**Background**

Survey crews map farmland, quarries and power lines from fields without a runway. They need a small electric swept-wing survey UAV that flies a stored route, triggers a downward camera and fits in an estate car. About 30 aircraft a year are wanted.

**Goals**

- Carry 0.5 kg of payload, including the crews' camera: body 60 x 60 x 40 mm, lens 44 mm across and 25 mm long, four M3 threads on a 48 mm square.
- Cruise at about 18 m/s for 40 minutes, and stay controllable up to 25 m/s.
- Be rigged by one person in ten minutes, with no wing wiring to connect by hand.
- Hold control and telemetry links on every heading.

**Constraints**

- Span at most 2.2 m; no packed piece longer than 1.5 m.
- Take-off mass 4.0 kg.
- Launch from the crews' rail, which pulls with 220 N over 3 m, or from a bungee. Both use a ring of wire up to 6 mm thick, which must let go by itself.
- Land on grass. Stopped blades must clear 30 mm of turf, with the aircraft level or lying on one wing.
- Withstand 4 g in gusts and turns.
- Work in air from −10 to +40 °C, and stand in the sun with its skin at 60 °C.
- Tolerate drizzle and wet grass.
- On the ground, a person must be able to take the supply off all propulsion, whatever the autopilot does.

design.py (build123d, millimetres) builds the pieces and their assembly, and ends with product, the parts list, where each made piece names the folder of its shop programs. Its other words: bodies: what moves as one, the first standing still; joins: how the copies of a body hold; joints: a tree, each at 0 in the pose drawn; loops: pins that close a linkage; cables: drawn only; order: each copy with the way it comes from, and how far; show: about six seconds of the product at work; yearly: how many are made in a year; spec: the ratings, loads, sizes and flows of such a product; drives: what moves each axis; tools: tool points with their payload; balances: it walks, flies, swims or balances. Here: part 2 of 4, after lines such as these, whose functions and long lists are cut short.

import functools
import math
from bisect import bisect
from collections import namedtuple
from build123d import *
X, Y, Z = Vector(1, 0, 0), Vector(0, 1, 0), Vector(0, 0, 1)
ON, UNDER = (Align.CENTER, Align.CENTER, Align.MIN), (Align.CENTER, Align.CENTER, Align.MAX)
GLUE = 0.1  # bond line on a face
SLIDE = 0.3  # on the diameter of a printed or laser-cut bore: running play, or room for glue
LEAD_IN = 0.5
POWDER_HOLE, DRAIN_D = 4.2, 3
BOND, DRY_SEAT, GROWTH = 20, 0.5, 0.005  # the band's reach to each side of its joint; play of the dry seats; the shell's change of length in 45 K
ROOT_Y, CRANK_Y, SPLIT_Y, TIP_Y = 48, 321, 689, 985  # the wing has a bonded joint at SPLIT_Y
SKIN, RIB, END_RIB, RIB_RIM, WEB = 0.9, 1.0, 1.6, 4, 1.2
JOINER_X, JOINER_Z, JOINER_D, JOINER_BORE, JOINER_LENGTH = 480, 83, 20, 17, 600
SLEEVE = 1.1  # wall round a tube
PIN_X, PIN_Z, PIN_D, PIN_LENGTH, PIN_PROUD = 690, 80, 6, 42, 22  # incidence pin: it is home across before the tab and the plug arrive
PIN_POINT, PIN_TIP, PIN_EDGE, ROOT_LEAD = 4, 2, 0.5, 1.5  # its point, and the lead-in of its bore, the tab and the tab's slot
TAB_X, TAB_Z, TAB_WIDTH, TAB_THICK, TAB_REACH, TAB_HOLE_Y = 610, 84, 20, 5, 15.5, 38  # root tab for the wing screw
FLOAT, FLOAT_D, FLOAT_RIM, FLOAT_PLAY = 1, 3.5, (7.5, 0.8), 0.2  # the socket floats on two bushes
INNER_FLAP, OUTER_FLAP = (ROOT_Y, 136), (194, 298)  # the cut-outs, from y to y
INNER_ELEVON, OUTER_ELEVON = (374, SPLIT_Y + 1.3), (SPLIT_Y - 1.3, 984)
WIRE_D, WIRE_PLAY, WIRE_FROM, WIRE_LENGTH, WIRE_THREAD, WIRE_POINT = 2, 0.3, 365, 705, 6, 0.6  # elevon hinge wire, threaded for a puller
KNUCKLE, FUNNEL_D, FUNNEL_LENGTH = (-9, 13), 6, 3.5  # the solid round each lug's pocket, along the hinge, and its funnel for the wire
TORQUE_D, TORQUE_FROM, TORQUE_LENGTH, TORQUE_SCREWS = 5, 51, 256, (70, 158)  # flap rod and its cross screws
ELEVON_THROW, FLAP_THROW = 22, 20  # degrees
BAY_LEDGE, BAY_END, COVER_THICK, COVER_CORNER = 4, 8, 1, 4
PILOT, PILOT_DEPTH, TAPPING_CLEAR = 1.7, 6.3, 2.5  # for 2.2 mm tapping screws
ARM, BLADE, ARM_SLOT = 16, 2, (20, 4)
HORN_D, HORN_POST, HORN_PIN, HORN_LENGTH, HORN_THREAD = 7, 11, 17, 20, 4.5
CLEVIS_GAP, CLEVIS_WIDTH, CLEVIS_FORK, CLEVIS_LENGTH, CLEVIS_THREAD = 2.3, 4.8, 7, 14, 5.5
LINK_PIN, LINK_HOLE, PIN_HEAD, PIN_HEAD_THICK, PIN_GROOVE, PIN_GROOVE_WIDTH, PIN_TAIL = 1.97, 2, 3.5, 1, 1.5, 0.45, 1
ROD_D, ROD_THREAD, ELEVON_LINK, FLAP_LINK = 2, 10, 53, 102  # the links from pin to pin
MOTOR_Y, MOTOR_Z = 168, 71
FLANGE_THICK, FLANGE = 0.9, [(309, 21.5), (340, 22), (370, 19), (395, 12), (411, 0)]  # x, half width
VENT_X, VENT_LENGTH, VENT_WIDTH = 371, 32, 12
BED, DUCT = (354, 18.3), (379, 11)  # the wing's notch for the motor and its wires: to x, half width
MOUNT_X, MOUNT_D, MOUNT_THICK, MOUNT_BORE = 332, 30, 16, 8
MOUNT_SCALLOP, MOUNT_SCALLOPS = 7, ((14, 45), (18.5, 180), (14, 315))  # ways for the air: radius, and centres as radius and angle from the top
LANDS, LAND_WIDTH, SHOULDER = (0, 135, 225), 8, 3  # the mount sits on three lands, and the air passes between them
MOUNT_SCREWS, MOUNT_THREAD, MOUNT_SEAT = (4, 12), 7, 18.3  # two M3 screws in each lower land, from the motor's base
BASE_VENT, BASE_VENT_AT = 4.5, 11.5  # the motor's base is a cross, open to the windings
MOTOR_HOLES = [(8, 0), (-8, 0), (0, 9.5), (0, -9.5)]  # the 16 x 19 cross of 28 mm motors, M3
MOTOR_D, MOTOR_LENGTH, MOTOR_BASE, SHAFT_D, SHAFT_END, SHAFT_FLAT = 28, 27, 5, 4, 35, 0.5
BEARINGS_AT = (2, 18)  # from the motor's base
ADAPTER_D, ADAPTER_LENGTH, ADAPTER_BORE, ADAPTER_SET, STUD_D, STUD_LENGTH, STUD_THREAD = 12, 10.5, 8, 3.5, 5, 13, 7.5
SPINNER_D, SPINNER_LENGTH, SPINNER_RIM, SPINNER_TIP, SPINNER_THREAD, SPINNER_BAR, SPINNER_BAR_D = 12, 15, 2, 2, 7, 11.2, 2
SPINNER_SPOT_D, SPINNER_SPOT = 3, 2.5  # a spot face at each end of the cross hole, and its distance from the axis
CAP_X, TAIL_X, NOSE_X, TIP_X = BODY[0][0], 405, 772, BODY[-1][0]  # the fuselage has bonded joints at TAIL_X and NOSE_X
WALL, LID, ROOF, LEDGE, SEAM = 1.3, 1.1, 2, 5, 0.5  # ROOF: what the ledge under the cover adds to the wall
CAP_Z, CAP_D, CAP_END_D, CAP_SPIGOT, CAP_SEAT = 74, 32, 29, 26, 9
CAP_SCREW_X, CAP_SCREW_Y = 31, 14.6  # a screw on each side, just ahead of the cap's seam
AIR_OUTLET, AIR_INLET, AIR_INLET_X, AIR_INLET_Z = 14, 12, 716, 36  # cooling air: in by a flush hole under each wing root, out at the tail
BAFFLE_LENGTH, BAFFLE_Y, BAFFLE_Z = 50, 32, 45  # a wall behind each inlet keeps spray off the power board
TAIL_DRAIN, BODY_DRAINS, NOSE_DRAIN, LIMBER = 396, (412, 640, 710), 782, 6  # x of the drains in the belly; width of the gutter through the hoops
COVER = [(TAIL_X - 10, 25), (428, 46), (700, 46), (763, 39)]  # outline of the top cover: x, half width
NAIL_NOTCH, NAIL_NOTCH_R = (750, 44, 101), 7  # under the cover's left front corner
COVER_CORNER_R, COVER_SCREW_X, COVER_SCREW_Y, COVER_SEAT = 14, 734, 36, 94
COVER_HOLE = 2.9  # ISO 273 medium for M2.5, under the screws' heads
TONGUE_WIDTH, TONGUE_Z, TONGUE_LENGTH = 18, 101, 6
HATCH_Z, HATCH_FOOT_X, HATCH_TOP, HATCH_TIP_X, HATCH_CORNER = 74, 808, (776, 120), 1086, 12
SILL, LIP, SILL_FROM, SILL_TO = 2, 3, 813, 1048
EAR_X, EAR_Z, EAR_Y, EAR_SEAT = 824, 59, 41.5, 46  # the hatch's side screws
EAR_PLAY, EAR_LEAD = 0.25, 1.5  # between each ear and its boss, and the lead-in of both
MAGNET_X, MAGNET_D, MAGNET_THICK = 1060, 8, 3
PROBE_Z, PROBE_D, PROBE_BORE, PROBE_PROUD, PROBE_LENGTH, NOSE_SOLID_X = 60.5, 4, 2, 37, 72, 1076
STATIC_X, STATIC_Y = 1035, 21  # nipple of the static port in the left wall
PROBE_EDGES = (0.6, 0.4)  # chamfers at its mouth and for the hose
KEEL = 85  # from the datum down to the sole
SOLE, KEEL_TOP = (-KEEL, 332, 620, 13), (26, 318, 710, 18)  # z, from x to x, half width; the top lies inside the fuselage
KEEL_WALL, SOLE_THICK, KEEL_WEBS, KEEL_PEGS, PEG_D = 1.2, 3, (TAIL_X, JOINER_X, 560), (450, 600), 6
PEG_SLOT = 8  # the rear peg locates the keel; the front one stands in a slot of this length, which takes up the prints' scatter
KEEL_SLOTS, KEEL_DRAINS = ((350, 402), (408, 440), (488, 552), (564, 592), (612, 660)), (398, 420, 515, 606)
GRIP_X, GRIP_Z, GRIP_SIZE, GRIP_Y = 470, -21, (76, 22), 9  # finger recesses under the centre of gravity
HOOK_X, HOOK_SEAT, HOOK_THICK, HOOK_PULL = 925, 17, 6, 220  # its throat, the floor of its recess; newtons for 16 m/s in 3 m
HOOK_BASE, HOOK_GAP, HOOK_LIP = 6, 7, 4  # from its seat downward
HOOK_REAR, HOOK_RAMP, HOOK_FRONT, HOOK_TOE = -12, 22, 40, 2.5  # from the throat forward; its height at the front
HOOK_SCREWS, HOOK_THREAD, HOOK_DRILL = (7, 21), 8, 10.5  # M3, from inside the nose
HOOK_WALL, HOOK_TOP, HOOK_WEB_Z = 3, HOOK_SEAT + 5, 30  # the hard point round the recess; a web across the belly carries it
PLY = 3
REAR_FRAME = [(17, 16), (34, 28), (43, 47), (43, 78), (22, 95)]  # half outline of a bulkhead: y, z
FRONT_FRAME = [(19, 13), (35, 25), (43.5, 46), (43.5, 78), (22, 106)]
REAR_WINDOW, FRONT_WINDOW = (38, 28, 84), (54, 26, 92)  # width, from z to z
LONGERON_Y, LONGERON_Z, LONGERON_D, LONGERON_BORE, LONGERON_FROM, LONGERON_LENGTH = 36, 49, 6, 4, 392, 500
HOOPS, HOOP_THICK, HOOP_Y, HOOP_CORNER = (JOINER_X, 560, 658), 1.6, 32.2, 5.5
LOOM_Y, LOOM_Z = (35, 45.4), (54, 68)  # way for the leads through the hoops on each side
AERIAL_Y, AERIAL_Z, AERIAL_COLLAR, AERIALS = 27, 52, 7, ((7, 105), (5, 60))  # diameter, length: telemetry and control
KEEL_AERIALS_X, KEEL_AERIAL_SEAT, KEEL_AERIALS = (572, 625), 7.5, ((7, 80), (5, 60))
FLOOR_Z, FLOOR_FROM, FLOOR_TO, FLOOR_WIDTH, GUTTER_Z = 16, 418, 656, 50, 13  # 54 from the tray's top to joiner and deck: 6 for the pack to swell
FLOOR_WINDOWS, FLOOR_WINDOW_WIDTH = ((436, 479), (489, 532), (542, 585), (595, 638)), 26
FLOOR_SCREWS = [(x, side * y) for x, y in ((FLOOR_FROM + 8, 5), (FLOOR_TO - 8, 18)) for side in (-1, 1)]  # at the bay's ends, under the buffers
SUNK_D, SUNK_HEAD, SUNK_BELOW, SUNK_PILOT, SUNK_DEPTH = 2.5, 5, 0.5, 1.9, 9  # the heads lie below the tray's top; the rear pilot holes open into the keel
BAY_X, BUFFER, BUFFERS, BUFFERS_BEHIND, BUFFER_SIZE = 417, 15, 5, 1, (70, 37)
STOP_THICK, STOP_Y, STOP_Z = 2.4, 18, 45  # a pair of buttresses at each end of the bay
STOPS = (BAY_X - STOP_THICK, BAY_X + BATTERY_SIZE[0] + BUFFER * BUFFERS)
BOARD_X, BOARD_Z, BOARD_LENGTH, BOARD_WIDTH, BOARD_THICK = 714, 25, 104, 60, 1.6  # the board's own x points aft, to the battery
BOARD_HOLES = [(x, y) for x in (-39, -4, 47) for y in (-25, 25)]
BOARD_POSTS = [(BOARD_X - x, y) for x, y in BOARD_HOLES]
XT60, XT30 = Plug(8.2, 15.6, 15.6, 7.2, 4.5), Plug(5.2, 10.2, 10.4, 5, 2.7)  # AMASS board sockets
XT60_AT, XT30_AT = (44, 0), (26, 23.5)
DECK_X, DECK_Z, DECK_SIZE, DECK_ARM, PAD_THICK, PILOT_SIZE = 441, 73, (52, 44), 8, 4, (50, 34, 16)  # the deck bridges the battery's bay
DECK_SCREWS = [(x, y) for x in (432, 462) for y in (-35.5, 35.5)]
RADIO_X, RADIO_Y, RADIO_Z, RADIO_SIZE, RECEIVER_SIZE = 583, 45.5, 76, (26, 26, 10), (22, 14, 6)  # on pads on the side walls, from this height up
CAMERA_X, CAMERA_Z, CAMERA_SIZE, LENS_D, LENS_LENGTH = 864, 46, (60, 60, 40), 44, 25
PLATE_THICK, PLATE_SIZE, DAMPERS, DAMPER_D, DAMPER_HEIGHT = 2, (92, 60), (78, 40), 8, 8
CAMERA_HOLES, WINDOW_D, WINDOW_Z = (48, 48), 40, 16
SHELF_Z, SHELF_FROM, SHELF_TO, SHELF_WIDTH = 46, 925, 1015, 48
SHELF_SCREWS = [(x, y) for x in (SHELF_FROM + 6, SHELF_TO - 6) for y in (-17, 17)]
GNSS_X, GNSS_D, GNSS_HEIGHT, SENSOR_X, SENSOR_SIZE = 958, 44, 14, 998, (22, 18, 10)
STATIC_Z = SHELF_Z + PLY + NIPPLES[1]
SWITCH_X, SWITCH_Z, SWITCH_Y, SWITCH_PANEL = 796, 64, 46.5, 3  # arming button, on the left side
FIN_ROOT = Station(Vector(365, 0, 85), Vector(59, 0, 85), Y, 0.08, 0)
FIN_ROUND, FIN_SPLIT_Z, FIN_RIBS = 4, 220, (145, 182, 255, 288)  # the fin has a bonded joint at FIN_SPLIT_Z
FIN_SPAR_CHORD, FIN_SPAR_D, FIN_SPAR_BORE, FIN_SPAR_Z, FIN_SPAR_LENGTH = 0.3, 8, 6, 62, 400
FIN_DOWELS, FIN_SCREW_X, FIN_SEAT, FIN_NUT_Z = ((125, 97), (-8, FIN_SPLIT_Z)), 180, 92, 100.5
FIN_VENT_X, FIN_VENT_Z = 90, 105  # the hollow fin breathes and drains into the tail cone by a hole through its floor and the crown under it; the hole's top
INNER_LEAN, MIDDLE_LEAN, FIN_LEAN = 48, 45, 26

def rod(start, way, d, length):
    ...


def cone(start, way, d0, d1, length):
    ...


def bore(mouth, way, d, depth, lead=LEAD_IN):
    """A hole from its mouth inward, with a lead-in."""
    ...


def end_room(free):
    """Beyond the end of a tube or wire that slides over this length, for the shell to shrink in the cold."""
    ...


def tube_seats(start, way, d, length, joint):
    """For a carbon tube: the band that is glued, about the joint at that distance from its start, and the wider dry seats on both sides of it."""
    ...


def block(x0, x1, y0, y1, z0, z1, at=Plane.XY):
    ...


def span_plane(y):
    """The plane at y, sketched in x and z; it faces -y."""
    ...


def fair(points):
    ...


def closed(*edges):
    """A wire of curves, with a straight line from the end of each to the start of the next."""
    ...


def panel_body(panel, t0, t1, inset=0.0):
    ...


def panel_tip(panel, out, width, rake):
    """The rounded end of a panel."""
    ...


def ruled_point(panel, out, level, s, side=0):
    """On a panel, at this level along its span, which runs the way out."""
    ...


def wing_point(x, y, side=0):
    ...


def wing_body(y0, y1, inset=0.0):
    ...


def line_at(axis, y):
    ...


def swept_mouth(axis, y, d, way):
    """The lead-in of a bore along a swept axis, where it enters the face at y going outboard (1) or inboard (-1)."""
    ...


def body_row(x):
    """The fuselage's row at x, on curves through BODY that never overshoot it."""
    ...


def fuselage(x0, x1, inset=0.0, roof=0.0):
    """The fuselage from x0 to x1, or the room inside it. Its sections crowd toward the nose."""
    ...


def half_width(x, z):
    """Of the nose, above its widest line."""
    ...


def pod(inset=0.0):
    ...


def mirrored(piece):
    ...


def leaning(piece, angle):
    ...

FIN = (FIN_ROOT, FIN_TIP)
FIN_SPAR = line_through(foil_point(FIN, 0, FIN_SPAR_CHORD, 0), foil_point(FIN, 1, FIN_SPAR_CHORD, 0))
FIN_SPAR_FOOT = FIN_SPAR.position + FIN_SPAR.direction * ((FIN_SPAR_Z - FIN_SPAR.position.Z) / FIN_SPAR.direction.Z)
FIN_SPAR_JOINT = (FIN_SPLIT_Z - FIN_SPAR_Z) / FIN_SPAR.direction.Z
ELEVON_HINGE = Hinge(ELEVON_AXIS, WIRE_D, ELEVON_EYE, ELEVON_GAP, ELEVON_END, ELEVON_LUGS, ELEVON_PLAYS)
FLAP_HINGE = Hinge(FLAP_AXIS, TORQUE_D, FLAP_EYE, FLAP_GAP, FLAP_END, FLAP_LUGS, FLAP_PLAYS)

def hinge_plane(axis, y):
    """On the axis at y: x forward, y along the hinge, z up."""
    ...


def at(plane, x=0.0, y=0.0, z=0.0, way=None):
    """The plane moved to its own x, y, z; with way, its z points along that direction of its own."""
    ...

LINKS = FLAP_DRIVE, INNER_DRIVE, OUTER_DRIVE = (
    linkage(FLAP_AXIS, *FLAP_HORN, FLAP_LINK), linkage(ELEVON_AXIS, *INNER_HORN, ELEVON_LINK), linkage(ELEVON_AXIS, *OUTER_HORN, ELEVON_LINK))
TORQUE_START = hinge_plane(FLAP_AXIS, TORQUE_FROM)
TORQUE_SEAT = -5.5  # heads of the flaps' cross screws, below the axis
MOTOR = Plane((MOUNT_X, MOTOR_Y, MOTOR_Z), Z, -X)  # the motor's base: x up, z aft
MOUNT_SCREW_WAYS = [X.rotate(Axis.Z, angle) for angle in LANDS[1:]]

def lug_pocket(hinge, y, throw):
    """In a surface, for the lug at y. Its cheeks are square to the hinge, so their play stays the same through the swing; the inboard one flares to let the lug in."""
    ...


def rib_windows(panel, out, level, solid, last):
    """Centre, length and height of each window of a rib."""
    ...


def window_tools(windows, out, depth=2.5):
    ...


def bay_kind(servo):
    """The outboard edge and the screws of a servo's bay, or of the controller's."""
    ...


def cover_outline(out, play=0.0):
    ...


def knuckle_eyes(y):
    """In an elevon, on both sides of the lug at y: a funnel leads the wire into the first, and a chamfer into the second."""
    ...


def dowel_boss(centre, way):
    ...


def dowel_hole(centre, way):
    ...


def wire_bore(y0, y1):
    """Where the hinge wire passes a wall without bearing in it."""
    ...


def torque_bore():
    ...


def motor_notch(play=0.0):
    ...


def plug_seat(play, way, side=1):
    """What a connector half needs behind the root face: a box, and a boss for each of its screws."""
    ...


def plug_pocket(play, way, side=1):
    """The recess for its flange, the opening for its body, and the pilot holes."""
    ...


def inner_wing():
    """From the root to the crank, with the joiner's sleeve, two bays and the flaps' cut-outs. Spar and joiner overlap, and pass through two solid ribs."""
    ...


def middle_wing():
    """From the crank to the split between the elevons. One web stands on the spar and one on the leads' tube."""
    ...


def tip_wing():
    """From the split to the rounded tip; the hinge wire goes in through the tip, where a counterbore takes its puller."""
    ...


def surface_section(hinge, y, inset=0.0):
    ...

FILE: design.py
@functools.cache
def control_surface(hinge, span, throw, drive=None, cross_screw=None):
    """A hollow flap or elevon with a round nose: pockets for the wing's lugs, a seat for the horn; a boss for the torque rod's screw, or knuckles for the wire."""
    y0, y1 = span[0] + hinge.end, span[1] - hinge.end
    lugs = [y for y in hinge.lugs if y0 < y < y1]
    with BuildPart() as room:
        add(Solid.make_loft([surface_section(hinge, y, SKIN) for y in (y0 + END_RIB, y1 - END_RIB)], ruled=True))
        add([block(-8 - hinge.d / 2, 20, *KNUCKLE, -20, 20, hinge_plane(hinge.axis, y)) for y in lugs], mode=Mode.SUBTRACT)
        if drive is not None:
            add(rod(at(LINKS[drive].horn, z=-20).origin, LINKS[drive].horn.z_dir, HORN_D + 3.5, 50), mode=Mode.SUBTRACT)
        if cross_screw:
            add(block(-TORQUE_D, TORQUE_D, cross_screw - 5, cross_screw + 5, -20, 20, TORQUE_START), mode=Mode.SUBTRACT)
    with BuildPart() as surface:
        add(Solid.make_loft([surface_section(hinge, y) for y in (y0, y1)], ruled=True))
        add(room.part, mode=Mode.SUBTRACT)
        add([lug_pocket(hinge, y, throw) for y in lugs], mode=Mode.SUBTRACT)
        add([rod(wing_point(line_at(hinge.axis, y).X - hinge.d - 5, y) - Y * 3, Y, POWDER_HOLE, 6) for y in (y0, y1)], mode=Mode.SUBTRACT)
        if cross_screw:
            add([torque_bore(), swept_mouth(hinge.axis, y0, TORQUE_D + SLIDE, 1)], mode=Mode.SUBTRACT)
        else:
            add([*(wire_bore(y - 2 * END_RIB, y + 2 * END_RIB) for y in (y0, y1)), swept_mouth(hinge.axis, y1, WIRE_D + WIRE_PLAY, -1)], mode=Mode.SUBTRACT)
            add([tool for y in lugs for tool in knuckle_eyes(y)], mode=Mode.SUBTRACT)
        if drive is not None:
            head, horn = LINKS[drive].head, LINKS[drive].horn
            add([rod(head.origin, head.z_dir, 5.2, 5), rod(horn.origin, -horn.z_dir, HORN_D + SLIDE, 10), rod(horn.origin, horn.z_dir, 2.5 + SLIDE, 12)], mode=Mode.SUBTRACT)
        if cross_screw:
            seat = at(TORQUE_START, 0, cross_screw, TORQUE_SEAT)
            add([rod(seat.origin, -seat.z_dir, 4.4, 12), rod(seat.origin, seat.z_dir, 2 + SLIDE, 11.5)], mode=Mode.SUBTRACT)
    return surface.part


@functools.cache
def nacelle():
    """Slides onto the trailing edge and is bonded by its flange. Air comes in at the vent, passes between the mount's lands, and leaves round and through the motor."""
    land = lambda angle, r0, r1, front, rear: block(r0, r1, -LAND_WIDTH / 2, LAND_WIDTH / 2, front, rear, MOTOR.rotated((-angle, 0, 0)))
    with BuildPart() as room:
        add(pod(1))
        add([land(angle, MOUNT_D / 2 - 2, MOUNT_D, -MOUNT_THICK - SHOULDER, 3) for angle in LANDS], mode=Mode.SUBTRACT)
        add([rod(at(MOTOR, z=-MOUNT_THICK).origin, -X, MOUNT_D + SLIDE, MOUNT_THICK + 4), cone(MOTOR.origin, -X, MOUNT_D, MOUNT_D + 2.5, 3.5)])
    with BuildPart() as strip:
        add(wing_body(INNER_FLAP[1], OUTER_FLAP[0], -GLUE / 2))
        add(motor_notch(GLUE), mode=Mode.SUBTRACT)
    with BuildPart() as fairing:
        with BuildSketch():
            with BuildLine():
                edge = Spline(*[(x, MOTOR_Y + half) for x, half in FLANGE], *[(x, MOTOR_Y - half) for x, half in FLANGE[-2::-1]])
                Line(edge @ 1, edge @ 0)
            make_face()
        extrude(amount=200, dir=Z)
        add(wing_body(INNER_FLAP[1], OUTER_FLAP[0], -FLANGE_THICK), mode=Mode.INTERSECT)
        add(pod())
        add(strip.part, mode=Mode.SUBTRACT)
        add([land(angle, MOUNT_D / 2, MOUNT_SEAT, -MOUNT_THICK, 0) for angle in LANDS[1:]])
        add(room.part, mode=Mode.SUBTRACT)
        with BuildSketch(Plane.XY.offset(MOTOR_Z + 6)):
            with Locations((VENT_X, MOTOR_Y)):
                RectangleRounded(VENT_LENGTH, VENT_WIDTH, 1.5)
        extrude(amount=30, mode=Mode.SUBTRACT)
        add([rod(at(MOTOR, z=-deep).origin, MOTOR.from_local_coords(way) - MOTOR.origin, 3 + SLIDE, MOUNT_SEAT + 1) for way in MOUNT_SCREW_WAYS for deep in MOUNT_SCREWS], mode=Mode.SUBTRACT)
        add(rod((BED[0], MOTOR_Y, MOTOR_Z), -Z, DRAIN_D, MOUNT_D), mode=Mode.SUBTRACT)
    return fairing.part


def make_left_inner_wing():
    return leaning(inner_wing(), INNER_LEAN)


def make_right_inner_wing():
    return leaning(mirrored(inner_wing()), INNER_LEAN)


def make_left_middle_wing():
    return leaning(middle_wing(), MIDDLE_LEAN)


def make_right_middle_wing():
    return leaning(mirrored(middle_wing()), MIDDLE_LEAN)


def make_left_wing_tip():
    return tip_wing()


def make_right_wing_tip():
    return mirrored(tip_wing())


def make_left_nacelle():
    return nacelle()


def make_right_nacelle():
    return mirrored(nacelle())


def make_left_inner_flap():
    return control_surface(FLAP_HINGE, INNER_FLAP, FLAP_THROW, cross_screw=TORQUE_SCREWS[0])


def make_right_inner_flap():
    return mirrored(make_left_inner_flap())


def make_left_outer_flap():
    return control_surface(FLAP_HINGE, OUTER_FLAP, FLAP_THROW, drive=0, cross_screw=TORQUE_SCREWS[1])


def make_right_outer_flap():
    return mirrored(make_left_outer_flap())


def make_left_inner_elevon():
    return control_surface(ELEVON_HINGE, INNER_ELEVON, ELEVON_THROW, drive=1)


def make_right_inner_elevon():
    return mirrored(make_left_inner_elevon())


def make_left_outer_elevon():
    return control_surface(ELEVON_HINGE, OUTER_ELEVON, ELEVON_THROW, drive=2)


def make_right_outer_elevon():
    return mirrored(make_left_outer_elevon())


# ======== Fuselage and fin

def frame_outline(half, grow=0.0):
    """A bulkhead's outline, in y and z."""
    with BuildSketch() as outline:
        Polygon(*half, *[(-y, z) for y, z in half[::-1]], align=None)
        fillet(vertices(), 12)
        if grow:
            offset(amount=grow)
    return outline.sketch


def frame_seat(x, half):
    """At a joint of the fuselage: the rebate that takes half of the bulkhead on each side, and the opening in the rings behind it."""
    return [Solid.extrude((Plane.YZ.offset(x - deep) * frame_outline(half, grow)).face(), X * 2 * deep) for grow, deep in ((SLIDE, PLY / 2), (-3, PLY + 0.1))]


def cross_slab(x0, x1):
    return block(x0, x1, -60, 60, -10, 140)


def post(x, y, top, d=8):
    return rod((x, y, top), -Z, d, top)


def insert_hole(mouth, way, d, length):
    """For a heat-set insert of thread d, with room beyond it for the screw's tip."""
    return rod(mouth, way, d + 1, length) + rod(mouth, way, d + 0.4, length + 3)


def longeron_bores():
    """The longerons are glued across the nose's joint only, where they take the launch's pull; they slide in the hoops and at both ends."""
    return [tube_seats((LONGERON_FROM, side * LONGERON_Y, LONGERON_Z), X, LONGERON_D, LONGERON_LENGTH, NOSE_X - LONGERON_FROM) for side in (1, -1)]


def longeron_seats(x0, x1):
    return [block(x0, x1, *sorted((side * (LONGERON_Y - 4.5), side * 60)), LONGERON_Z - 4.5, LONGERON_Z + 4.5) for side in (1, -1)]


def longeron_mouths(x, way):
    return [cone(Vector(x, side * LONGERON_Y, LONGERON_Z) - X * way * 0.2, X * way, LONGERON_D + SLIDE + 2 * LEAD_IN + 0.4, LONGERON_D, LEAD_IN + 0.35) for side in (1, -1)]


def hoop_opening():
    """For the battery and its tray, along the whole bay."""
    side = [(HOOP_Y - HOOP_CORNER, FLOOR_Z), (HOOP_Y, FLOOR_Z + HOOP_CORNER), (HOOP_Y, 140)]
    with BuildPart() as opening:
        with BuildSketch(Plane.YZ):
            Polygon(*side, *[(-y, z) for y, z in side[::-1]], align=None)
        extrude(amount=NOSE_X)
    return opening.part


def drain(x):
    return rod((x, 0, 0), Z, DRAIN_D, body_row(x)[2] + WALL + 1)


def peg_seats():
    """Through the belly, for the keel's pegs: a hole at the rear and a lengthwise slot in front."""
    with BuildPart() as seats:
        with BuildSketch():
            with Locations((KEEL_PEGS[0], 0)):
                Circle((PEG_D + SLIDE) / 2)
            with Locations((KEEL_PEGS[1], 0)):
                SlotOverall(PEG_SLOT, PEG_D + SLIDE)
        extrude(amount=GUTTER_Z)
    return seats.solids()


def cover_prism(inset=0.0):
    """Over the outline of the top cover."""
    with BuildPart() as prism:
        with BuildSketch(Plane.XY.offset(72)):
            Polygon(*[(x, -half) for x, half in COVER], *COVER[::-1], align=None)
            fillet(vertices().group_by(Axis.X)[2], 300)
            fillet(vertices().group_by(Axis.X)[1], COVER_CORNER_R)
            fillet(vertices().group_by(Axis.X)[-1], COVER_CORNER_R)
            if inset:
                offset(amount=-inset)
        extrude(amount=60)
    return prism.part


def tongue(play=0.0):
    """The cover's tongue, a wedge that reaches under the tail cone's skin; with play, its slot, which opens toward the mouth."""
    tip = TAIL_X - TONGUE_LENGTH
    with BuildPart() as wedge:
        with BuildSketch(Plane.XZ):
            Polygon((tip - play, TONGUE_Z - 2.5 - 2 * play), (TAIL_X + 4, TONGUE_Z - 2.5 - 2 * play), (TAIL_X + 4, TONGUE_Z + 2.5 + 2.5 * play), (tip - play, TONGUE_Z), align=None)
        extrude(amount=TONGUE_WIDTH / 2 + play, both=True)
    return wedge.part


def tab_slot(side):
    """Through the side wall, with a lead-in all round."""
    floor, width, height = TAB_Z - TAB_THICK / 2, TAB_WIDTH + 0.8, TAB_THICK + 0.5
    rims = [Wire.make_rect(width + 2 * grow, height + 2 * grow, Plane((TAB_X, side * y, floor + height / 2), X, Y)) for y, grow in ((30, 0), (ROOT_Y - ROOT_LEAD, 0), (ROOT_Y + 1, ROOT_LEAD + 1))]
    return Solid.make_loft(rims, ruled=True)

def make_centre_body():
    """Carries both wing roots, the battery's bay, the autopilot's deck above it and the power board ahead of it; open on top under the cover."""
    sides, tab_floor, notch = (1, -1), TAB_Z - TAB_THICK / 2, Plane(NAIL_NOTCH, Y, X)
    wall_block = lambda x, half, y, z0, z1: [block(x - half, x + half, *sorted((side * y, side * 60)), z0, z1) for side in sides]
    with BuildPart() as room:
        add(fuselage(TAIL_X + PLY, NOSE_X - PLY, WALL, ROOF))
        add(cover_prism(LEDGE) & cross_slab(TAIL_X + LEDGE, NOSE_X))
        ways = [block(0, 900, -LIMBER / 2, LIMBER / 2, 0, GUTTER_Z), *(block(0, 900, *sorted(side * y for y in LOOM_Y), *LOOM_Z) for side in sides)]
        add([cross_slab(x - HOOP_THICK / 2, x + HOOP_THICK / 2) - [hoop_opening(), *ways] for x in HOOPS], mode=Mode.SUBTRACT)
        add([block(x, x + STOP_THICK, -60, 60, 0, STOP_Z) - [block(0, 900, -STOP_Y, STOP_Y, FLOOR_Z, 140), ways[0]] for x in STOPS], mode=Mode.SUBTRACT)
        add([*(seat for x in HOOPS for seat in longeron_seats(x - HOOP_THICK / 2, x + 5)), *longeron_seats(NOSE_X - BOND + 1, NOSE_X),
             *(post(x, 0, KEEL_AERIAL_SEAT, AERIAL_COLLAR + 4) for x in KEEL_AERIALS_X),
             *(rod((JOINER_X, side * 34, JOINER_Z), Y * side, JOINER_D + 5, 20) for side in sides), *(rod((PIN_X, side * 35, PIN_Z), Y * side, PIN_D + 6, 20) for side in sides),
             *wall_block(TAB_X, 7, TAB_HOLE_Y - 5, tab_floor - 11, tab_floor), *(seat for side in sides for seat in plug_seat(FLOAT, -1, side)),
             *wall_block(RADIO_X, RADIO_SIZE[0] / 2 - 1, RADIO_Y, RADIO_Z + 1, RADIO_Z + RADIO_SIZE[1] - 1),
             *(ledge for x, _ in DECK_SCREWS[::2] for ledge in wall_block(x, DECK_ARM / 2, HOOP_Y, LOOM_Z[1], DECK_Z)), *(rod((x, y, DECK_Z), -Z, 5.5, 8.5) for x, y in DECK_SCREWS),
             *(block(AIR_INLET_X - BAFFLE_LENGTH / 2, AIR_INLET_X + BAFFLE_LENGTH / 2, *sorted((side * BAFFLE_Y, side * (BAFFLE_Y + 1))), 0, BAFFLE_Z) for side in sides),
             *(post(x, y, BOARD_Z, 7.5) for x, y in BOARD_POSTS), *(post(x, y, FLOOR_Z, 6.5) for x, y in FLOOR_SCREWS), Solid.make_sphere(NAIL_NOTCH_R + WALL, notch)], mode=Mode.SUBTRACT)
    with BuildPart() as body:
        add(fuselage(TAIL_X, NOSE_X))
        add(cover_prism(-SEAM / 2) - fuselage(TAIL_X - 12, NOSE_X, LID + GLUE), mode=Mode.SUBTRACT)
        add(room.part, mode=Mode.SUBTRACT)
        add([block(COVER_SCREW_X - 5, COVER_SCREW_X + 5, *sorted((side * (COVER_SCREW_Y - 4.5), side * (ROOT_Y - 0.7))), COVER_SEAT - 9, COVER_SEAT) for side in sides])
        add([*(rod((COVER_SCREW_X, side * COVER_SCREW_Y, COVER_SEAT), Z, 8.6, 30) for side in sides), Solid.make_sphere(NAIL_NOTCH_R, notch)], mode=Mode.SUBTRACT)
        add([*frame_seat(TAIL_X, REAR_FRAME), *frame_seat(NOSE_X, FRONT_FRAME), *longeron_bores(), block(TAIL_X - 1, TAIL_X + 16, -TONGUE_WIDTH / 2 - 1, TONGUE_WIDTH / 2 + 1, TONGUE_Z - 3.5, 130),
             *(mouth for x in HOOPS for mouth in longeron_mouths(x + 5, -1)), *(drain(x) for x in BODY_DRAINS), *peg_seats(),
             *longeron_mouths(NOSE_X - PLY - 0.1, -1), *(bore(Vector(x, 0, KEEL_AERIAL_SEAT), -Z, AERIAL_COLLAR + SLIDE, KEEL_AERIAL_SEAT, 0.3) for x in KEEL_AERIALS_X),
             *(insert_hole((x, y, BOARD_Z), -Z, 3, 4) for x, y in BOARD_POSTS), *(rod((x, y, FLOOR_Z), -Z, SUNK_PILOT, SUNK_DEPTH) for x, y in FLOOR_SCREWS),
             *(rod((x, y, DECK_Z), -Z, PILOT, 7.3) for x, y in DECK_SCREWS)], mode=Mode.SUBTRACT)
        add([tool for side in sides for tool in (
            bore(Vector(JOINER_X, side * ROOT_Y, JOINER_Z), Y * -side, JOINER_D + SLIDE, 16), bore(Vector(PIN_X, side * ROOT_Y, PIN_Z), Y * -side, PIN_D + SLIDE, PIN_PROUD, ROOT_LEAD),
            tab_slot(side), insert_hole((TAB_X, side * TAB_HOLE_Y, tab_floor), -Z, 4, 6), rod((TAB_X, side * TAB_HOLE_Y, TAB_Z), Z, 9, 50), *plug_pocket(FLOAT, -1, side),
            insert_hole((COVER_SCREW_X, side * COVER_SCREW_Y, COVER_SEAT), -Z, 2.5, 4), rod((AIR_INLET_X, side * 40, AIR_INLET_Z), Y * side, AIR_INLET, 20))], mode=Mode.SUBTRACT)
    return body.part


def make_top_cover():
    """The saddle between the wing roots: a tongue at the rear, two screws in front."""
    outer = fuselage(TAIL_X, NOSE_X)
    with BuildPart() as room:
        add(fuselage(TAIL_X - 12, NOSE_X + 2, LID))
        add(block(TAIL_X, TAIL_X + 7, -TONGUE_WIDTH / 2, TONGUE_WIDTH / 2, TONGUE_Z - 2.5, 130), mode=Mode.SUBTRACT)
        add([rod((COVER_SCREW_X, side * COVER_SCREW_Y, COVER_SEAT), Z, 8, 30) for side in (1, -1)], mode=Mode.SUBTRACT)
    with BuildPart() as cover:
        add(outer)
        add(cover_prism(SEAM / 2) & cross_slab(TAIL_X + SEAM, NOSE_X), mode=Mode.INTERSECT)
        add(room.part, mode=Mode.SUBTRACT)
        add(tongue())
        with Locations(*[(COVER_SCREW_X, side * COVER_SCREW_Y, COVER_SEAT + 3) for side in (1, -1)]):
            Cylinder(2.6, 20, align=ON, mode=Mode.SUBTRACT)
            Cylinder(COVER_HOLE / 2, 10, mode=Mode.SUBTRACT)
    return cover.part


def hatch_prism(gap=0.0):
    """Across the hatch as it is seen from the side."""
    top_x, top_z = HATCH_TOP
    with BuildPart() as prism:
        with BuildSketch(Plane.XZ):
            Polygon((HATCH_FOOT_X + gap, HATCH_Z), (HATCH_TIP_X - gap, HATCH_Z), (HATCH_TIP_X - gap, top_z), (top_x + gap, top_z), align=None)
            fillet(vertices().sort_by_distance((HATCH_FOOT_X, HATCH_Z, 0))[0], HATCH_CORNER)
        extrude(amount=60, both=True)
    return prism.part


def sill_prism(inset, z0, z1, longer=0.0):
    """Over the outline that lies so far inside the hatch's skin at the top of the lip."""
    xs = [SILL_FROM - longer + (SILL_TO - SILL_FROM + 2 * longer) * k / 8 for k in range(9)]
    left, right = ([Vector(x, side * (half_width(x, HATCH_Z + LIP) - inset), z0) for x in xs] for side in (1, -1))
    return Solid.extrude(Face(closed(fair(left), fair(right[::-1]))), Z * (z1 - z0))


def make_nose():
    """Holds the camera over its window, the sensor shelf, the probe and the static port, and has a hard point for the launch hook; open under the hatch."""
    sides, plate = (1, -1), CAMERA_Z - PLATE_THICK - DAMPER_HEIGHT
    dampers = [(CAMERA_X + i * DAMPERS[0] / 2, j * DAMPERS[1] / 2) for i in sides for j in sides]
    switch, static = Vector(SWITCH_X, SWITCH_Y, SWITCH_Z), Vector(STATIC_X, STATIC_Y, STATIC_Z)
    round_hook = lambda wall, top: block(HOOK_X + HOOK_REAR - wall, HOOK_X + HOOK_FRONT + wall, -HOOK_THICK / 2 - wall, HOOK_THICK / 2 + wall, 0, top)
    web_x, limber_y = HOOK_X + sum(HOOK_SCREWS) / 2, HOOK_THICK / 2 + HOOK_WALL + POWDER_HOLE / 2 + 1
    web = block(web_x - HOOP_THICK / 2, web_x + HOOP_THICK / 2, -60, 60, 0, HOOK_WEB_Z) - [rod((web_x - 5, side * limber_y, body_row(web_x)[2] + POWDER_HOLE - 1), X, POWDER_HOLE, 10) for side in sides]
    with BuildPart() as room:
        add(fuselage(NOSE_X + PLY, NOSE_SOLID_X, WALL))
        add([block(SILL_FROM, TIP_X, -60, 60, HATCH_Z - SILL, HATCH_Z + 1), block(SILL_TO, TIP_X, -60, 60, HATCH_Z - 5, 130),
             *longeron_seats(NOSE_X, NOSE_X + BOND - 1), *longeron_seats(LONGERON_FROM + LONGERON_LENGTH - 10, LONGERON_FROM + LONGERON_LENGTH + 2.5), round_hook(HOOK_WALL, HOOK_TOP), web,
             *(post(x, y, plate) for x, y in dampers), *(post(x, y, SHELF_Z, 6) for x, y in SHELF_SCREWS), post(CAMERA_X, 0, WINDOW_Z + 2, WINDOW_D + 4),
             *(cone((EAR_X, side * (EAR_Y + EAR_PLAY), EAR_Z), Y * side, 7, 17, 7) for side in sides), rod(switch - Y * SWITCH_PANEL, Y, 17, 10), rod(static, Y, PROBE_D, 20)], mode=Mode.SUBTRACT)
    with BuildPart() as nose:
        add(fuselage(NOSE_X, TIP_X))
        add(hatch_prism(), mode=Mode.SUBTRACT)
        add(room.part, mode=Mode.SUBTRACT)
        add(sill_prism(LID + 0.7, HATCH_Z - 1, HATCH_Z + LIP, -3))
        add(sill_prism(LID + 1.9, HATCH_Z - SILL - 0.5, HATCH_Z + LIP + 1, 0.5), mode=Mode.SUBTRACT)
        add([*frame_seat(NOSE_X, FRONT_FRAME), *longeron_bores(), rod((TIP_X + 1, 0, PROBE_Z), -X, PROBE_D + SLIDE, 30), rod((MAGNET_X, 0, HATCH_Z), -Z, MAGNET_D + SLIDE, MAGNET_THICK),
             rod((CAMERA_X, 0, WINDOW_Z), Z, WINDOW_D + SLIDE, 3), rod((CAMERA_X, 0, 0), Z, WINDOW_D - 5, WINDOW_Z + 1), drain(NOSE_DRAIN),
             *longeron_mouths(NOSE_X + PLY + 0.1, 1), *longeron_mouths(LONGERON_FROM + LONGERON_LENGTH - 10, 1),
             round_hook(SLIDE / 2, HOOK_SEAT), *(post(HOOK_X + x, 0, HOOK_TOP + 1, 3.4) for x in HOOK_SCREWS),
             *(insert_hole((x, y, plate), -Z, 3, 4) for x, y in dampers), *(rod((x, y, SHELF_Z), -Z, PILOT, 7.3) for x, y in SHELF_SCREWS),
             *(rod((EAR_X, side * EAR_SEAT, EAR_Z), Y * side, 6.2, 5) for side in sides), rod((EAR_X, -60, EAR_Z), Y, 3.4, 120),
             rod(switch, Y, 11.5, 5), rod(switch + Y, -Y, 8 + SLIDE, SWITCH_PANEL + 2), rod(static - Y, Y, PROBE_BORE, 30)], mode=Mode.SUBTRACT)
    return nose.part


def make_hatch():
    """Sits on the sill round its lip: a magnet in front, two ears with side screws at the rear."""
    with BuildPart() as room:
        add(fuselage(NOSE_X - 2, MAGNET_X - 6, LID))
        add([block(EAR_X - 5, EAR_X + 5, *sorted((side * (EAR_Y - 4.5), side * 60)), HATCH_Z + LIP + 1, 130) for side in (1, -1)], mode=Mode.SUBTRACT)
    with BuildPart() as hatch:
        add(fuselage(NOSE_X, TIP_X))
        add(hatch_prism(SEAM), mode=Mode.INTERSECT)
        add(room.part, mode=Mode.SUBTRACT)
        for side in (1, -1):
            with BuildSketch(span_plane(side * (EAR_Y - 2.25))):
                with Locations((EAR_X, EAR_Z - 6)):
                    Rectangle(9, HATCH_Z + LIP + 9 - EAR_Z, align=(Align.CENTER, Align.MIN))
                fillet(vertices().group_by(Axis.Y)[0], 4)
                with Locations((EAR_X, EAR_Z)):
                    Circle(2, mode=Mode.SUBTRACT)
            extrude(amount=2.25, both=True)
            with BuildSketch(Plane.YZ.offset(EAR_X)):  # lead-in
                with Locations((side * EAR_Y, EAR_Z - 6)):
                    Polygon((-EAR_LEAD, 0), (0, -2 * EAR_LEAD), (EAR_LEAD, 0), (0, 2 * EAR_LEAD), align=None)
            extrude(amount=5, both=True, mode=Mode.SUBTRACT)
        add(rod((MAGNET_X, 0, HATCH_Z), Z, MAGNET_D + SLIDE, MAGNET_THICK), mode=Mode.SUBTRACT)
    return hatch.part


def fin_vent():
    return rod((FIN_VENT_X, 0, FIN_ROOT.tail.Z), Z, POWDER_HOLE, FIN_VENT_Z - FIN_ROOT.tail.Z)


def make_tail_cone():
    """From the cover's rear edge to the cap, with the end of the wing fillet and the fin's sockets."""
    dowel, way = Vector(FIN_DOWELS[0][0], 0, FIN_DOWELS[0][1]), FIN_SPAR.direction
    foot = FIN_SPAR_FOOT - way * end_room(FIN_SPAR_JOINT)
    with BuildPart() as room:
        add(fuselage(CAP_X + CAP_SEAT, TAIL_X - PLY, WALL))
        add([rod(foot - way * 2, way, FIN_SPAR_D + 3, 100), block(FIN_SPAR_FOOT.X - 8, FIN_SPAR_FOOT.X + 1, -60, 60, FIN_SPAR_Z - 1, FIN_SPAR_Z + 1.5),
             block(FIN_SPAR_FOOT.X - 8, FIN_SPAR_FOOT.X + 1, -0.8, 0.8, 0, FIN_SPAR_Z), dowel_boss(dowel, way), post(FIN_SCREW_X, 0, 120, 9),
             *longeron_seats(LONGERON_FROM - 4, TAIL_X), block(TAIL_X - TONGUE_LENGTH - 4, TAIL_X, -TONGUE_WIDTH / 2 - 2, TONGUE_WIDTH / 2 + 2, TONGUE_Z - 5, 130)], mode=Mode.SUBTRACT)
    with BuildPart() as tail:
        add(fuselage(CAP_X, TAIL_X))
        add(room.part, mode=Mode.SUBTRACT)
        add([*frame_seat(TAIL_X, REAR_FRAME), *longeron_bores(), tongue(0.4), bore(Vector(CAP_X, 0, CAP_Z), X, CAP_SPIGOT + SLIDE, CAP_SEAT + 1),
             rod(foot, way, FIN_SPAR_D + SLIDE, 100), dowel_hole(dowel, way), post(FIN_SCREW_X, 0, FIN_SEAT, 6.2), post(FIN_SCREW_X, 0, 120, 3.4), fin_vent(), drain(TAIL_DRAIN), *longeron_mouths(TAIL_X - PLY - 0.1, -1),
             rod((CAP_SCREW_X, -CAP_D, CAP_Z), Y, TAPPING_CLEAR, 2 * CAP_D), *(rod((CAP_SCREW_X, side * CAP_SCREW_Y, CAP_Z), Y * side, 4.6, 5) for side in (1, -1))], mode=Mode.SUBTRACT)
    return tail.part


def make_tail_cap():
    """Along z from the tail cone's end; the hole lets the cooling air out. Its spigot has a boss on each side for a screw."""
    with BuildPart() as cap:
        with BuildSketch(Plane.XZ):
            Polygon((CAP_SPIGOT / 2 - LID, -CAP_SEAT), (CAP_SPIGOT / 2 - LEAD_IN / 2, -CAP_SEAT), (CAP_SPIGOT / 2, LEAD_IN - CAP_SEAT), (CAP_SPIGOT / 2, 0), (CAP_D / 2, 0), (CAP_END_D / 2, CAP_X),
                    (AIR_OUTLET / 2, CAP_X), (AIR_OUTLET / 2, CAP_X - WALL), (CAP_END_D / 2 - 2.5, CAP_X - WALL), (CAP_END_D / 2 - WALL, CAP_X - 3), (CAP_D / 2 - WALL - 0.2, 3), (CAP_SPIGOT / 2 - LID, 1), align=None)
            fillet(vertices().sort_by_distance((CAP_END_D / 2, CAP_X, 0))[0], 2.5)
        revolve(axis=Axis.Z)
        add([rod((side * (CAP_SPIGOT / 2 - 0.5), 0, CAP_X - CAP_SCREW_X), X * -side, 5.5, 5) for side in (1, -1)])
        add(rod((-CAP_D, 0, CAP_X - CAP_SCREW_X), X, PILOT, 2 * CAP_D), mode=Mode.SUBTRACT)
    return cap.part


def keel_body(wall=0.0):
    """From the sole up into the fuselage, tapered to both ends; with wall, the room inside."""
    wires = []
    for z, rear, front, half in (SOLE, KEEL_TOP):
        rear, front, half = rear + 2 * wall, front - 4 * wall, half - wall
        side = [(rear, half / 2), (rear + 70, half), (front - 50, half), (front, half / 2)]
        with BuildSketch(Plane.XY.offset(z)) as level:
            Polygon(*[(x, -y) for x, y in side], *side[::-1], align=None)
            fillet(vertices().filter_by(lambda v: abs(v.Y) > 0.9 * half), 200)
            fillet(vertices().filter_by(lambda v: abs(v.Y) < 0.6 * half), 0.45 * half)
        wires.append(level.sketch.wire())
    return Solid.make_loft(wires, ruled=True)


def keel_cuts(grow=0.0):
    """The finger recesses, or the walls round them."""
    with BuildPart() as cuts:
        for side in (1, -1):
            with BuildSketch(span_plane(side * (GRIP_Y - grow))):
                with Locations((GRIP_X, GRIP_Z)):
                    SlotOverall(*(size + 2 * grow for size in GRIP_SIZE))
            extrude(amount=20, dir=Y * side)
    return cuts.part


def make_skid():
    """A hollow keel, pegged and bonded to the belly. The fuselage drains through it"""
    hull = lambda drop: [fuselage(*ends).translate(-Z * drop) for ends in ((CAP_X, TAIL_X), (TAIL_X, NOSE_X))]
    with BuildPart() as room:
        add(keel_body(KEEL_WALL))
        add([*hull(KEEL_WALL), block(0, 900, -60, 60, -2 * KEEL, SOLE_THICK - KEEL), keel_cuts(KEEL_WALL),
             *(block(x - KEEL_WALL / 2, x + KEEL_WALL / 2, -60, 60, -KEEL, 60) for x in KEEL_WEBS)], mode=Mode.SUBTRACT)
    with BuildPart() as skid:
        add(keel_body())
        fillet(edges().group_by(Axis.Z)[0], 2)
        add([*hull(GLUE / 2), keel_cuts()], mode=Mode.SUBTRACT)
        add(room.part, mode=Mode.SUBTRACT)
        add([*(block(x0, x1, -LIMBER, LIMBER, body_row(x1)[2] - 4, 60) for x0, x1 in KEEL_SLOTS),
             *(rod((x, -30, SOLE_THICK + POWDER_HOLE / 2 + 0.3 - KEEL), Y, POWDER_HOLE, 60) for x in KEEL_DRAINS)], mode=Mode.SUBTRACT)
        add([wire(PEG_D, 4, LEAD_IN).translate((x, 0, body_row(x)[2] - 1)) for x in KEEL_PEGS])
    return skid.part


def fin_windows(z):
    spar = ruled_point(FIN, Z, z, FIN_SPAR_CHORD).X
    return rib_windows(FIN, Z, z, [(spar, FIN_SPAR_D + 2)], 0.58 if z == FIN_SPLIT_Z else 0.72)


@functools.cache
def whole_fin():
    """Before it is divided: skin, ribs, the spar's sleeve, and a root that fits the tail cone. The spar is glued across the fin's joint only."""
    way, dowels = FIN_SPAR.direction, [Vector(x, 0, z) for x, z in FIN_DOWELS]
    floor = Plane((FIN_SCREW_X, 0, body_row(FIN_SCREW_X)[5] + 2.5), X, (-0.03, 0, 1))
    with BuildPart() as room:
        add(panel_body(FIN, 0, 0.995, SKIN))
        add([block(-300, 300, -30, 30, -50, 0, floor), *(block(-300, 400, -30, 30, z - RIB / 2, z + RIB / 2) for z in FIN_RIBS),
             block(-300, 400, -30, 30, FIN_SPLIT_Z - END_RIB, FIN_SPLIT_Z + END_RIB)], mode=Mode.SUBTRACT)
        add([tool for z in (*FIN_RIBS, FIN_SPLIT_Z) for tool in window_tools(fin_windows(z), Z)])
        add([rod(FIN_SPAR_FOOT, way, FIN_SPAR_D + 2 * SLEEVE, FIN_SPAR_LENGTH + 3), *(dowel_boss(p + way * 2, way) for p in dowels), post(FIN_SCREW_X, 0, FIN_NUT_Z + 9)], mode=Mode.SUBTRACT)
    with BuildPart() as fin:
        add(panel_body(FIN, 0, 1))
        add(panel_tip(FIN, Z, FIN_ROUND, FIN_ROUND))
        add(fuselage(CAP_X, TAIL_X).translate(Z * GLUE / 2), mode=Mode.SUBTRACT)
        add(room.part, mode=Mode.SUBTRACT)
        add([tube_seats(FIN_SPAR_FOOT, way, FIN_SPAR_D, FIN_SPAR_LENGTH, FIN_SPAR_JOINT), *(dowel_hole(p, way) for p in dowels),
             post(FIN_SCREW_X, 0, FIN_NUT_Z, 5), insert_hole((FIN_SCREW_X, 0, FIN_NUT_Z), Z, 3, 4), fin_vent()], mode=Mode.SUBTRACT)
    return fin.part


def make_fin():
    with BuildPart() as fin:
        add(whole_fin())
        split(bisect_by=Plane.XY.offset(FIN_SPLIT_Z), keep=Keep.BOTTOM)
    return leaning(fin.part, FIN_LEAN)


def make_fin_top():
    with BuildPart() as fin:
        add(whole_fin())
        split(bisect_by=Plane.XY.offset(FIN_SPLIT_Z), keep=Keep.TOP)
    return fin.part


# ======== Machined pieces

def make_motor_mount():
    """The firewall, in the motor's frame: the motor's bolt cross, three scallops for air and leads, four radial M3 threads in two planes."""
    with BuildPart() as mount:
        Cylinder(MOUNT_D / 2, MOUNT_THICK, align=UNDER)
        with Locations(*[(X * radius).rotate(Axis.Z, angle) for radius, angle in MOUNT_SCALLOPS]):
            Cylinder(MOUNT_SCALLOP, MOUNT_THICK, align=UNDER, mode=Mode.SUBTRACT)
        chamfer(edges().group_by(Axis.Z)[0], 0.3)
        Hole(MOUNT_BORE / 2)
        with Locations(*MOTOR_HOLES):
            Hole(1.7)
        for way in MOUNT_SCREW_WAYS:
            for deep in MOUNT_SCREWS:
                mouth = way * MOUNT_D / 2 - Z * deep
                add(rod(mouth + way, -way, 3, MOUNT_THREAD + 1) + rod(mouth, -way, 2.5, MOUNT_D / 2 - 2), mode=Mode.SUBTRACT)
    return mount.part


def drilled(d, depth, pilot, pilot_depth):
    """Half section of a tapped or reamed hole from z = 0, with the drill's run-on and point, from the axis outward."""
    return [(0, pilot_depth + pilot / 2 / math.tan(math.radians(59))), (pilot / 2, pilot_depth), (pilot / 2, depth), (d / 2, depth), (d / 2, 0.2), (d / 2 + 0.2, 0)]


def make_propeller_adapter():
    """Slides on the 4 mm shaft, set screw on its flat; the propeller is clamped against the shoulder. The stud is M5 left-hand, so that drag tightens the nut."""
    r, stud, end = ADAPTER_D / 2, STUD_D / 2, ADAPTER_LENGTH + STUD_LENGTH
    with BuildPart() as adapter:
        with BuildSketch(Plane.XZ):
            Polygon(*drilled(SHAFT_D, ADAPTER_BORE, SHAFT_D - 0.2, ADAPTER_BORE + 0.5), (r - 0.3, 0), (r, 0.3), (r, ADAPTER_LENGTH - 0.3), (r - 0.3, ADAPTER_LENGTH),
                    (stud, ADAPTER_LENGTH), (stud, end - 0.6), (stud - 0.6, end), (0, end), align=None)
        revolve(axis=Axis.Z)
        add(rod((0, 0, ADAPTER_SET), X, 3, ADAPTER_D), mode=Mode.SUBTRACT)
    return adapter.part


def spinner_arc():
    """Start, middle and end of the spinner's ogive, in r and z."""
    a, b = Vector(SPINNER_D / 2, SPINNER_RIM), Vector(SPINNER_TIP / 2, SPINNER_LENGTH)
    return a, (a + b) / 2 + (b - a).normalized().cross(Z) * 1.1, b


def make_spinner_nut():
    """M5 left-hand, with a cross hole for a tommy bar. The drill starts and ends on a spot face; the two are alike, for balance."""
    with BuildPart() as nut:
        with BuildSketch(Plane.XZ):
            with BuildLine():
                Polyline((SPINNER_TIP / 2, SPINNER_LENGTH), (0, SPINNER_LENGTH), *drilled(STUD_D, SPINNER_THREAD, 4.2, SPINNER_THREAD + 1.5), (SPINNER_D / 2, 0), (SPINNER_D / 2, SPINNER_RIM))
                ThreePointArc(*spinner_arc())
            make_face()
        revolve(axis=Axis.Z)
        add([rod((side * SPINNER_SPOT, 0, SPINNER_BAR), X * side, SPINNER_SPOT_D, SPINNER_D) for side in (1, -1)], mode=Mode.SUBTRACT)
        add(rod((-SPINNER_D, 0, SPINNER_BAR), X, SPINNER_BAR_D, 2 * SPINNER_D), mode=Mode.SUBTRACT)
    return nut.part


def make_horn():
    """A post that a screw draws into its seat; z runs from the seat to the blade, x along the link."""
    r = HORN_D / 2
    with BuildPart() as horn:
        with BuildSketch(Plane.XZ):
            Polygon(*drilled(2.5, HORN_THREAD + 0.7, 2.05, HORN_THREAD + 1.6), (r - 0.3, 0), (r, 0.3), (r, HORN_LENGTH - 1.5), (r - 1.5, HORN_LENGTH), (0, HORN_LENGTH), align=None)
        revolve(axis=Axis.Z)
        with Locations((0, BLADE / 2 + r, HORN_POST), (0, -BLADE / 2 - r, HORN_POST)):
            Box(2 * HORN_D, HORN_D, HORN_LENGTH, align=ON, mode=Mode.SUBTRACT)
        add(rod((0, -r, HORN_PIN), Y, LINK_HOLE, HORN_D), mode=Mode.SUBTRACT)
    return horn.part


PIN_GROOVE_AT = CLEVIS_WIDTH + 0.1
PIN_END = PIN_GROOVE_AT + PIN_GROOVE_WIDTH + PIN_TAIL


def make_clevis_pin():
    """From under its head along z; the groove takes a DIN 6799 clip of 1.5."""
    with BuildPart() as pin:
        Cylinder(PIN_HEAD / 2, PIN_HEAD_THICK, align=UNDER)
        Cylinder(LINK_PIN / 2, PIN_END, align=ON)
        chamfer(edges().sort_by(Axis.Z)[-1], 0.3)
        with Locations((0, 0, PIN_GROOVE_AT)):
            Cylinder(LINK_PIN, PIN_GROOVE_WIDTH, align=ON, mode=Mode.SUBTRACT)
            Cylinder(PIN_GROOVE / 2, PIN_GROOVE_WIDTH, align=ON)
    return pin.part


def wire(d, length, edge=0.3):
    with BuildPart() as bar:
        Cylinder(d / 2, length, align=ON)
        chamfer(edges().filter_by(GeomType.CIRCLE), edge)
    return bar.part


ROD_END = CLEVIS_LENGTH - CLEVIS_THREAD  # from a pin to the rod's end


def make_elevon_pushrod():
    return wire(ROD_D, ELEVON_LINK - 2 * ROD_END)


def make_flap_pushrod():
    return wire(ROD_D, FLAP_LINK - 2 * ROD_END)


def make_hinge_wire():
    return wire(WIRE_D, WIRE_LENGTH, WIRE_POINT)


def make_incidence_pin():
    """From its point along z."""
    r = PIN_D / 2
    with BuildPart() as pin:
        with BuildSketch(Plane.XZ):
            Polygon((0, 0), (PIN_TIP / 2, 0), (r, PIN_POINT), (r, PIN_LENGTH - PIN_EDGE), (r - PIN_EDGE, PIN_LENGTH), (0, PIN_LENGTH), align=None)
        revolve(axis=Axis.Z)
    return pin.part


def make_torque_rod():
    """Joins the halves of a flap through the nacelle's strip; two M2 cross threads."""
    with BuildPart() as bar:
        add(wire(TORQUE_D, TORQUE_LENGTH))
        add([rod((-TORQUE_D, 0, z), X, 2, 2 * TORQUE_D) for z in TORQUE_SCREWS], mode=Mode.SUBTRACT)
    return bar.part


def make_probe():
    """Pitot tube, from the hose's end along z."""
    with BuildPart() as probe:
        Cylinder(PROBE_D / 2, PROBE_LENGTH, align=ON)
        chamfer(edges().sort_by(Axis.Z)[-1], PROBE_EDGES[0])
        chamfer(edges().sort_by(Axis.Z)[0], PROBE_EDGES[1])
        Cylinder(PROBE_BORE / 2, PROBE_LENGTH, align=ON, mode=Mode.SUBTRACT)
    return probe.part



def bay_cover(servo):
    """About its middle plane, so that it serves both wings."""
    out, screws = bay_kind(servo)
    with BuildPart() as cover:
        with BuildSketch():
            add(cover_outline(out))
            with Locations(*screws):
                Circle(TAPPING_CLEAR / 2, mode=Mode.SUBTRACT)
            if servo:
                SlotOverall(*ARM_SLOT, mode=Mode.SUBTRACT)
        extrude(amount=COVER_THICK / 2, both=True)
    return cover.part


def make_servo_cover():
    return bay_cover(servo=True)


def make_controller_cover():
    """Also the motor controller's heat sink, in the airstream."""
    return bay_cover(servo=False)


def bulkhead(half, window, holes=()):
    width, z0, z1 = window
    with BuildPart() as frame:
        with BuildSketch():
            add(frame_outline(half))
            with Locations((0, (z0 + z1) / 2)):
                RectangleRounded(width, z1 - z0, 12, mode=Mode.SUBTRACT)
            for y, z, d in ((LONGERON_Y, LONGERON_Z, LONGERON_D), *holes):
                with Locations((y, z), (-y, z)):
                    Circle((d + SLIDE) / 2, mode=Mode.SUBTRACT)
        extrude(amount=PLY)
    return frame.part

def make_rear_bulkhead():
    return bulkhead(REAR_FRAME, REAR_WINDOW, [(AERIAL_Y, AERIAL_Z, AERIAL_COLLAR)])


def make_front_bulkhead():
    return bulkhead(FRONT_FRAME, FRONT_WINDOW)


def make_launch_hook():
    """x forward from its throat, y up from its seat; the recess in the nose takes the pull, and two screws hold it in."""
    low, high = -HOOK_BASE - HOOK_GAP, -HOOK_BASE
    with BuildPart() as hook:
        with BuildSketch():
            Polygon((HOOK_FRONT, 0), (HOOK_REAR, 0), (HOOK_REAR, high), (0, high), (0, low), (HOOK_REAR, low), (HOOK_REAR, low - HOOK_LIP), (HOOK_RAMP, low - HOOK_LIP), (HOOK_FRONT, -HOOK_TOE), align=None)
            fillet(vertices().group_by(Axis.X)[1], HOOK_GAP / 2 - 0.5)
            fillet(vertices().group_by(Axis.X)[0].sort_by(Axis.Y)[:2], HOOK_LIP / 2 - 0.5)
            fillet(vertices().group_by(Axis.Y)[0].sort_by(Axis.X)[-1], 8)
            chamfer(vertices().group_by(Axis.Y)[-1], LEAD_IN)
        extrude(amount=HOOK_THICK)
        for mouth in (Vector(x, 0, HOOK_THICK / 2) for x in HOOK_SCREWS):
            add(rod(mouth, -Y, 3, HOOK_THREAD) + rod(mouth, -Y, 2.5, HOOK_DRILL), mode=Mode.SUBTRACT)
    return hook.part


def make_battery_tray():
    """Its screws are sunk below its top, so that the battery slides over them without touching."""
    with BuildPart() as tray:
        with BuildSketch():
            with Locations(((FLOOR_FROM + FLOOR_TO) / 2, 0)):
                RectangleRounded(FLOOR_TO - FLOOR_FROM, FLOOR_WIDTH, 6)
            for x0, x1 in FLOOR_WINDOWS:
                with Locations(((x0 + x1) / 2, 0)):
                    RectangleRounded(x1 - x0, FLOOR_WINDOW_WIDTH, 10, mode=Mode.SUBTRACT)
        extrude(amount=PLY)
        with Locations(*[(x, y, PLY) for x, y in FLOOR_SCREWS]):
            CounterSinkHole((SUNK_D + SLIDE) / 2, SUNK_HEAD / 2 + SUNK_BELOW, counter_sink_angle=90)
    return tray.part


def pad(length, width, thick):
    with BuildPart() as foam:
        with BuildSketch():
            RectangleRounded(length, width, 4)
        extrude(amount=thick)
    return foam.part


def make_battery_buffer():
    """Stands across the tray, in y and z from its top; its notches snap over the longerons."""
    half, high = BUFFER_SIZE[0] / 2, BUFFER_SIZE[1]
    side = [(FLOOR_WIDTH / 2, 0), (half, 10), (half, high)]
    with BuildPart() as foam:
        with BuildSketch():
            Polygon(*side, *[(-y, z) for y, z in side[::-1]], align=None)
            fillet(vertices(), 2)
            with Locations((0, LONGERON_Z - FLOOR_Z - PLY)), GridLocations(2 * LONGERON_Y, 0, 2, 1):
                Circle(LONGERON_D / 2, mode=Mode.SUBTRACT)
        extrude(amount=BUFFER)
    return foam.part


def make_autopilot_pad():
    return pad(*PILOT_SIZE[:2], PAD_THICK)


def make_avionics_deck():
    """Four arms reach the ledges; the looms drop between them."""
    with BuildPart() as deck:
        with BuildSketch():
            with Locations((DECK_X, 0)):
                RectangleRounded(*DECK_SIZE, 1)
                RectangleRounded(26, 16, 6, mode=Mode.SUBTRACT)
            for x, y in DECK_SCREWS:
                with Locations((x, y)):
                    SlotCenterPoint((0, -y / 5), (0, 0), DECK_ARM)
                    Circle(TAPPING_CLEAR / 2, mode=Mode.SUBTRACT)
        extrude(amount=PLY)
    return deck.part


def make_sensor_shelf():
    with BuildPart() as shelf:
        with BuildSketch():
            with Locations(((SHELF_FROM + SHELF_TO) / 2, 0)):
                RectangleRounded(SHELF_TO - SHELF_FROM, SHELF_WIDTH, 6)
            with Locations((GNSS_X, 0)):
                Circle(GNSS_D / 4, mode=Mode.SUBTRACT)
            with Locations(*SHELF_SCREWS):
                Circle(TAPPING_CLEAR / 2, mode=Mode.SUBTRACT)
        extrude(amount=PLY)
    return shelf.part


def make_camera_plate():
    with BuildPart() as plate:
        with BuildSketch():
            RectangleRounded(*PLATE_SIZE, 6)
            Circle(LENS_D / 2 + 0.5, mode=Mode.SUBTRACT)
            for pattern in (DAMPERS, CAMERA_HOLES):
                with GridLocations(*pattern, 2, 2):
                    Circle(1.7, mode=Mode.SUBTRACT)
        extrude(amount=PLATE_THICK)
    return plate.part


def make_power_board():
    with BuildPart() as board:
        with BuildSketch():
            RectangleRounded(BOARD_LENGTH, BOARD_WIDTH, 3)
            with Locations(*BOARD_HOLES):
                Circle(1.6, mode=Mode.SUBTRACT)
            for plug, places in ((XT60, [XT60_AT]), (XT30, [XT30_AT, (XT30_AT[0], -XT30_AT[1])])):
                with Locations(*places), GridLocations(0, plug.pitch, 1, 2):
                    Circle(plug.hole / 2, mode=Mode.SUBTRACT)
        extrude(amount=BOARD_THICK)
    return board.part


# ======== Bought units

def make_motor_stator():
    """Open base with its bolt cross, bearing tube and twelve wound teeth; z runs aft from the mounting face."""
    with BuildPart() as stator:
        Cylinder(MOTOR_D / 2 - 0.5, MOTOR_BASE, align=ON)
        with PolarLocations(BASE_VENT_AT, 4, 45):
            Cylinder(BASE_VENT, MOTOR_BASE, align=ON, mode=Mode.SUBTRACT)
        Cylinder(5.5, BEARINGS_AT[1] + 4, align=ON)
        with BuildSketch(Plane.XY.offset(MOTOR_BASE + 3)):
            Circle(11)
            with PolarLocations(10, 12):
                Rectangle(6.5, 1.2, mode=Mode.SUBTRACT)
        extrude(amount=13)
        Hole(3.5)
        with Locations((0, 0, BEARINGS_AT[0] + 4)):
            Cylinder(4.5, 10, align=UNDER, mode=Mode.SUBTRACT)
        with Locations((0, 0, BEARINGS_AT[1])):
            Cylinder(4.5, 10, align=ON, mode=Mode.SUBTRACT)
        with Locations(*MOTOR_HOLES):
            Cylinder(1.5, MOTOR_BASE, align=ON, mode=Mode.SUBTRACT)
    return stator.part


def make_motor_rotor():
    """Bell with fourteen magnets, vented end, shaft with its flat, and the collar that keeps it in."""
    with BuildPart() as rotor:
        with BuildSketch(Plane.XY.offset(MOTOR_BASE + 1)):
            Circle(MOTOR_D / 2)
            Circle(MOTOR_D / 2 - 1, mode=Mode.SUBTRACT)
            with PolarLocations(12.3, 14):
                Rectangle(2, 4)
        extrude(amount=MOTOR_LENGTH - MOTOR_BASE - 4)
        with BuildSketch(Plane.XY.offset(MOTOR_LENGTH - 3)):
            Circle(MOTOR_D / 2)
            with PolarLocations(9, 6):
                Circle(2.2, mode=Mode.SUBTRACT)
        extrude(amount=3)
        add([rod((0, 0, 1), Z, SHAFT_D, MOTOR_LENGTH - 1), rod((0, 0, MOTOR_LENGTH), Z, SHAFT_D - 0.02, SHAFT_END - MOTOR_LENGTH),
             rod((0, 0, 1), Z, 5.4, BEARINGS_AT[0] - 1), rod((0, 0, BEARINGS_AT[1] + 4), Z, 5.4, 2.5)])
        add(block(SHAFT_D / 2 - SHAFT_FLAT, 5, -3, 3, MOTOR_LENGTH + 1, SHAFT_END), mode=Mode.SUBTRACT)
    return rotor.part


def tube(d, inside, length):
    with BuildPart() as ring:
        Cylinder(d / 2, length, align=ON)
        Hole(inside / 2)
    return ring.part
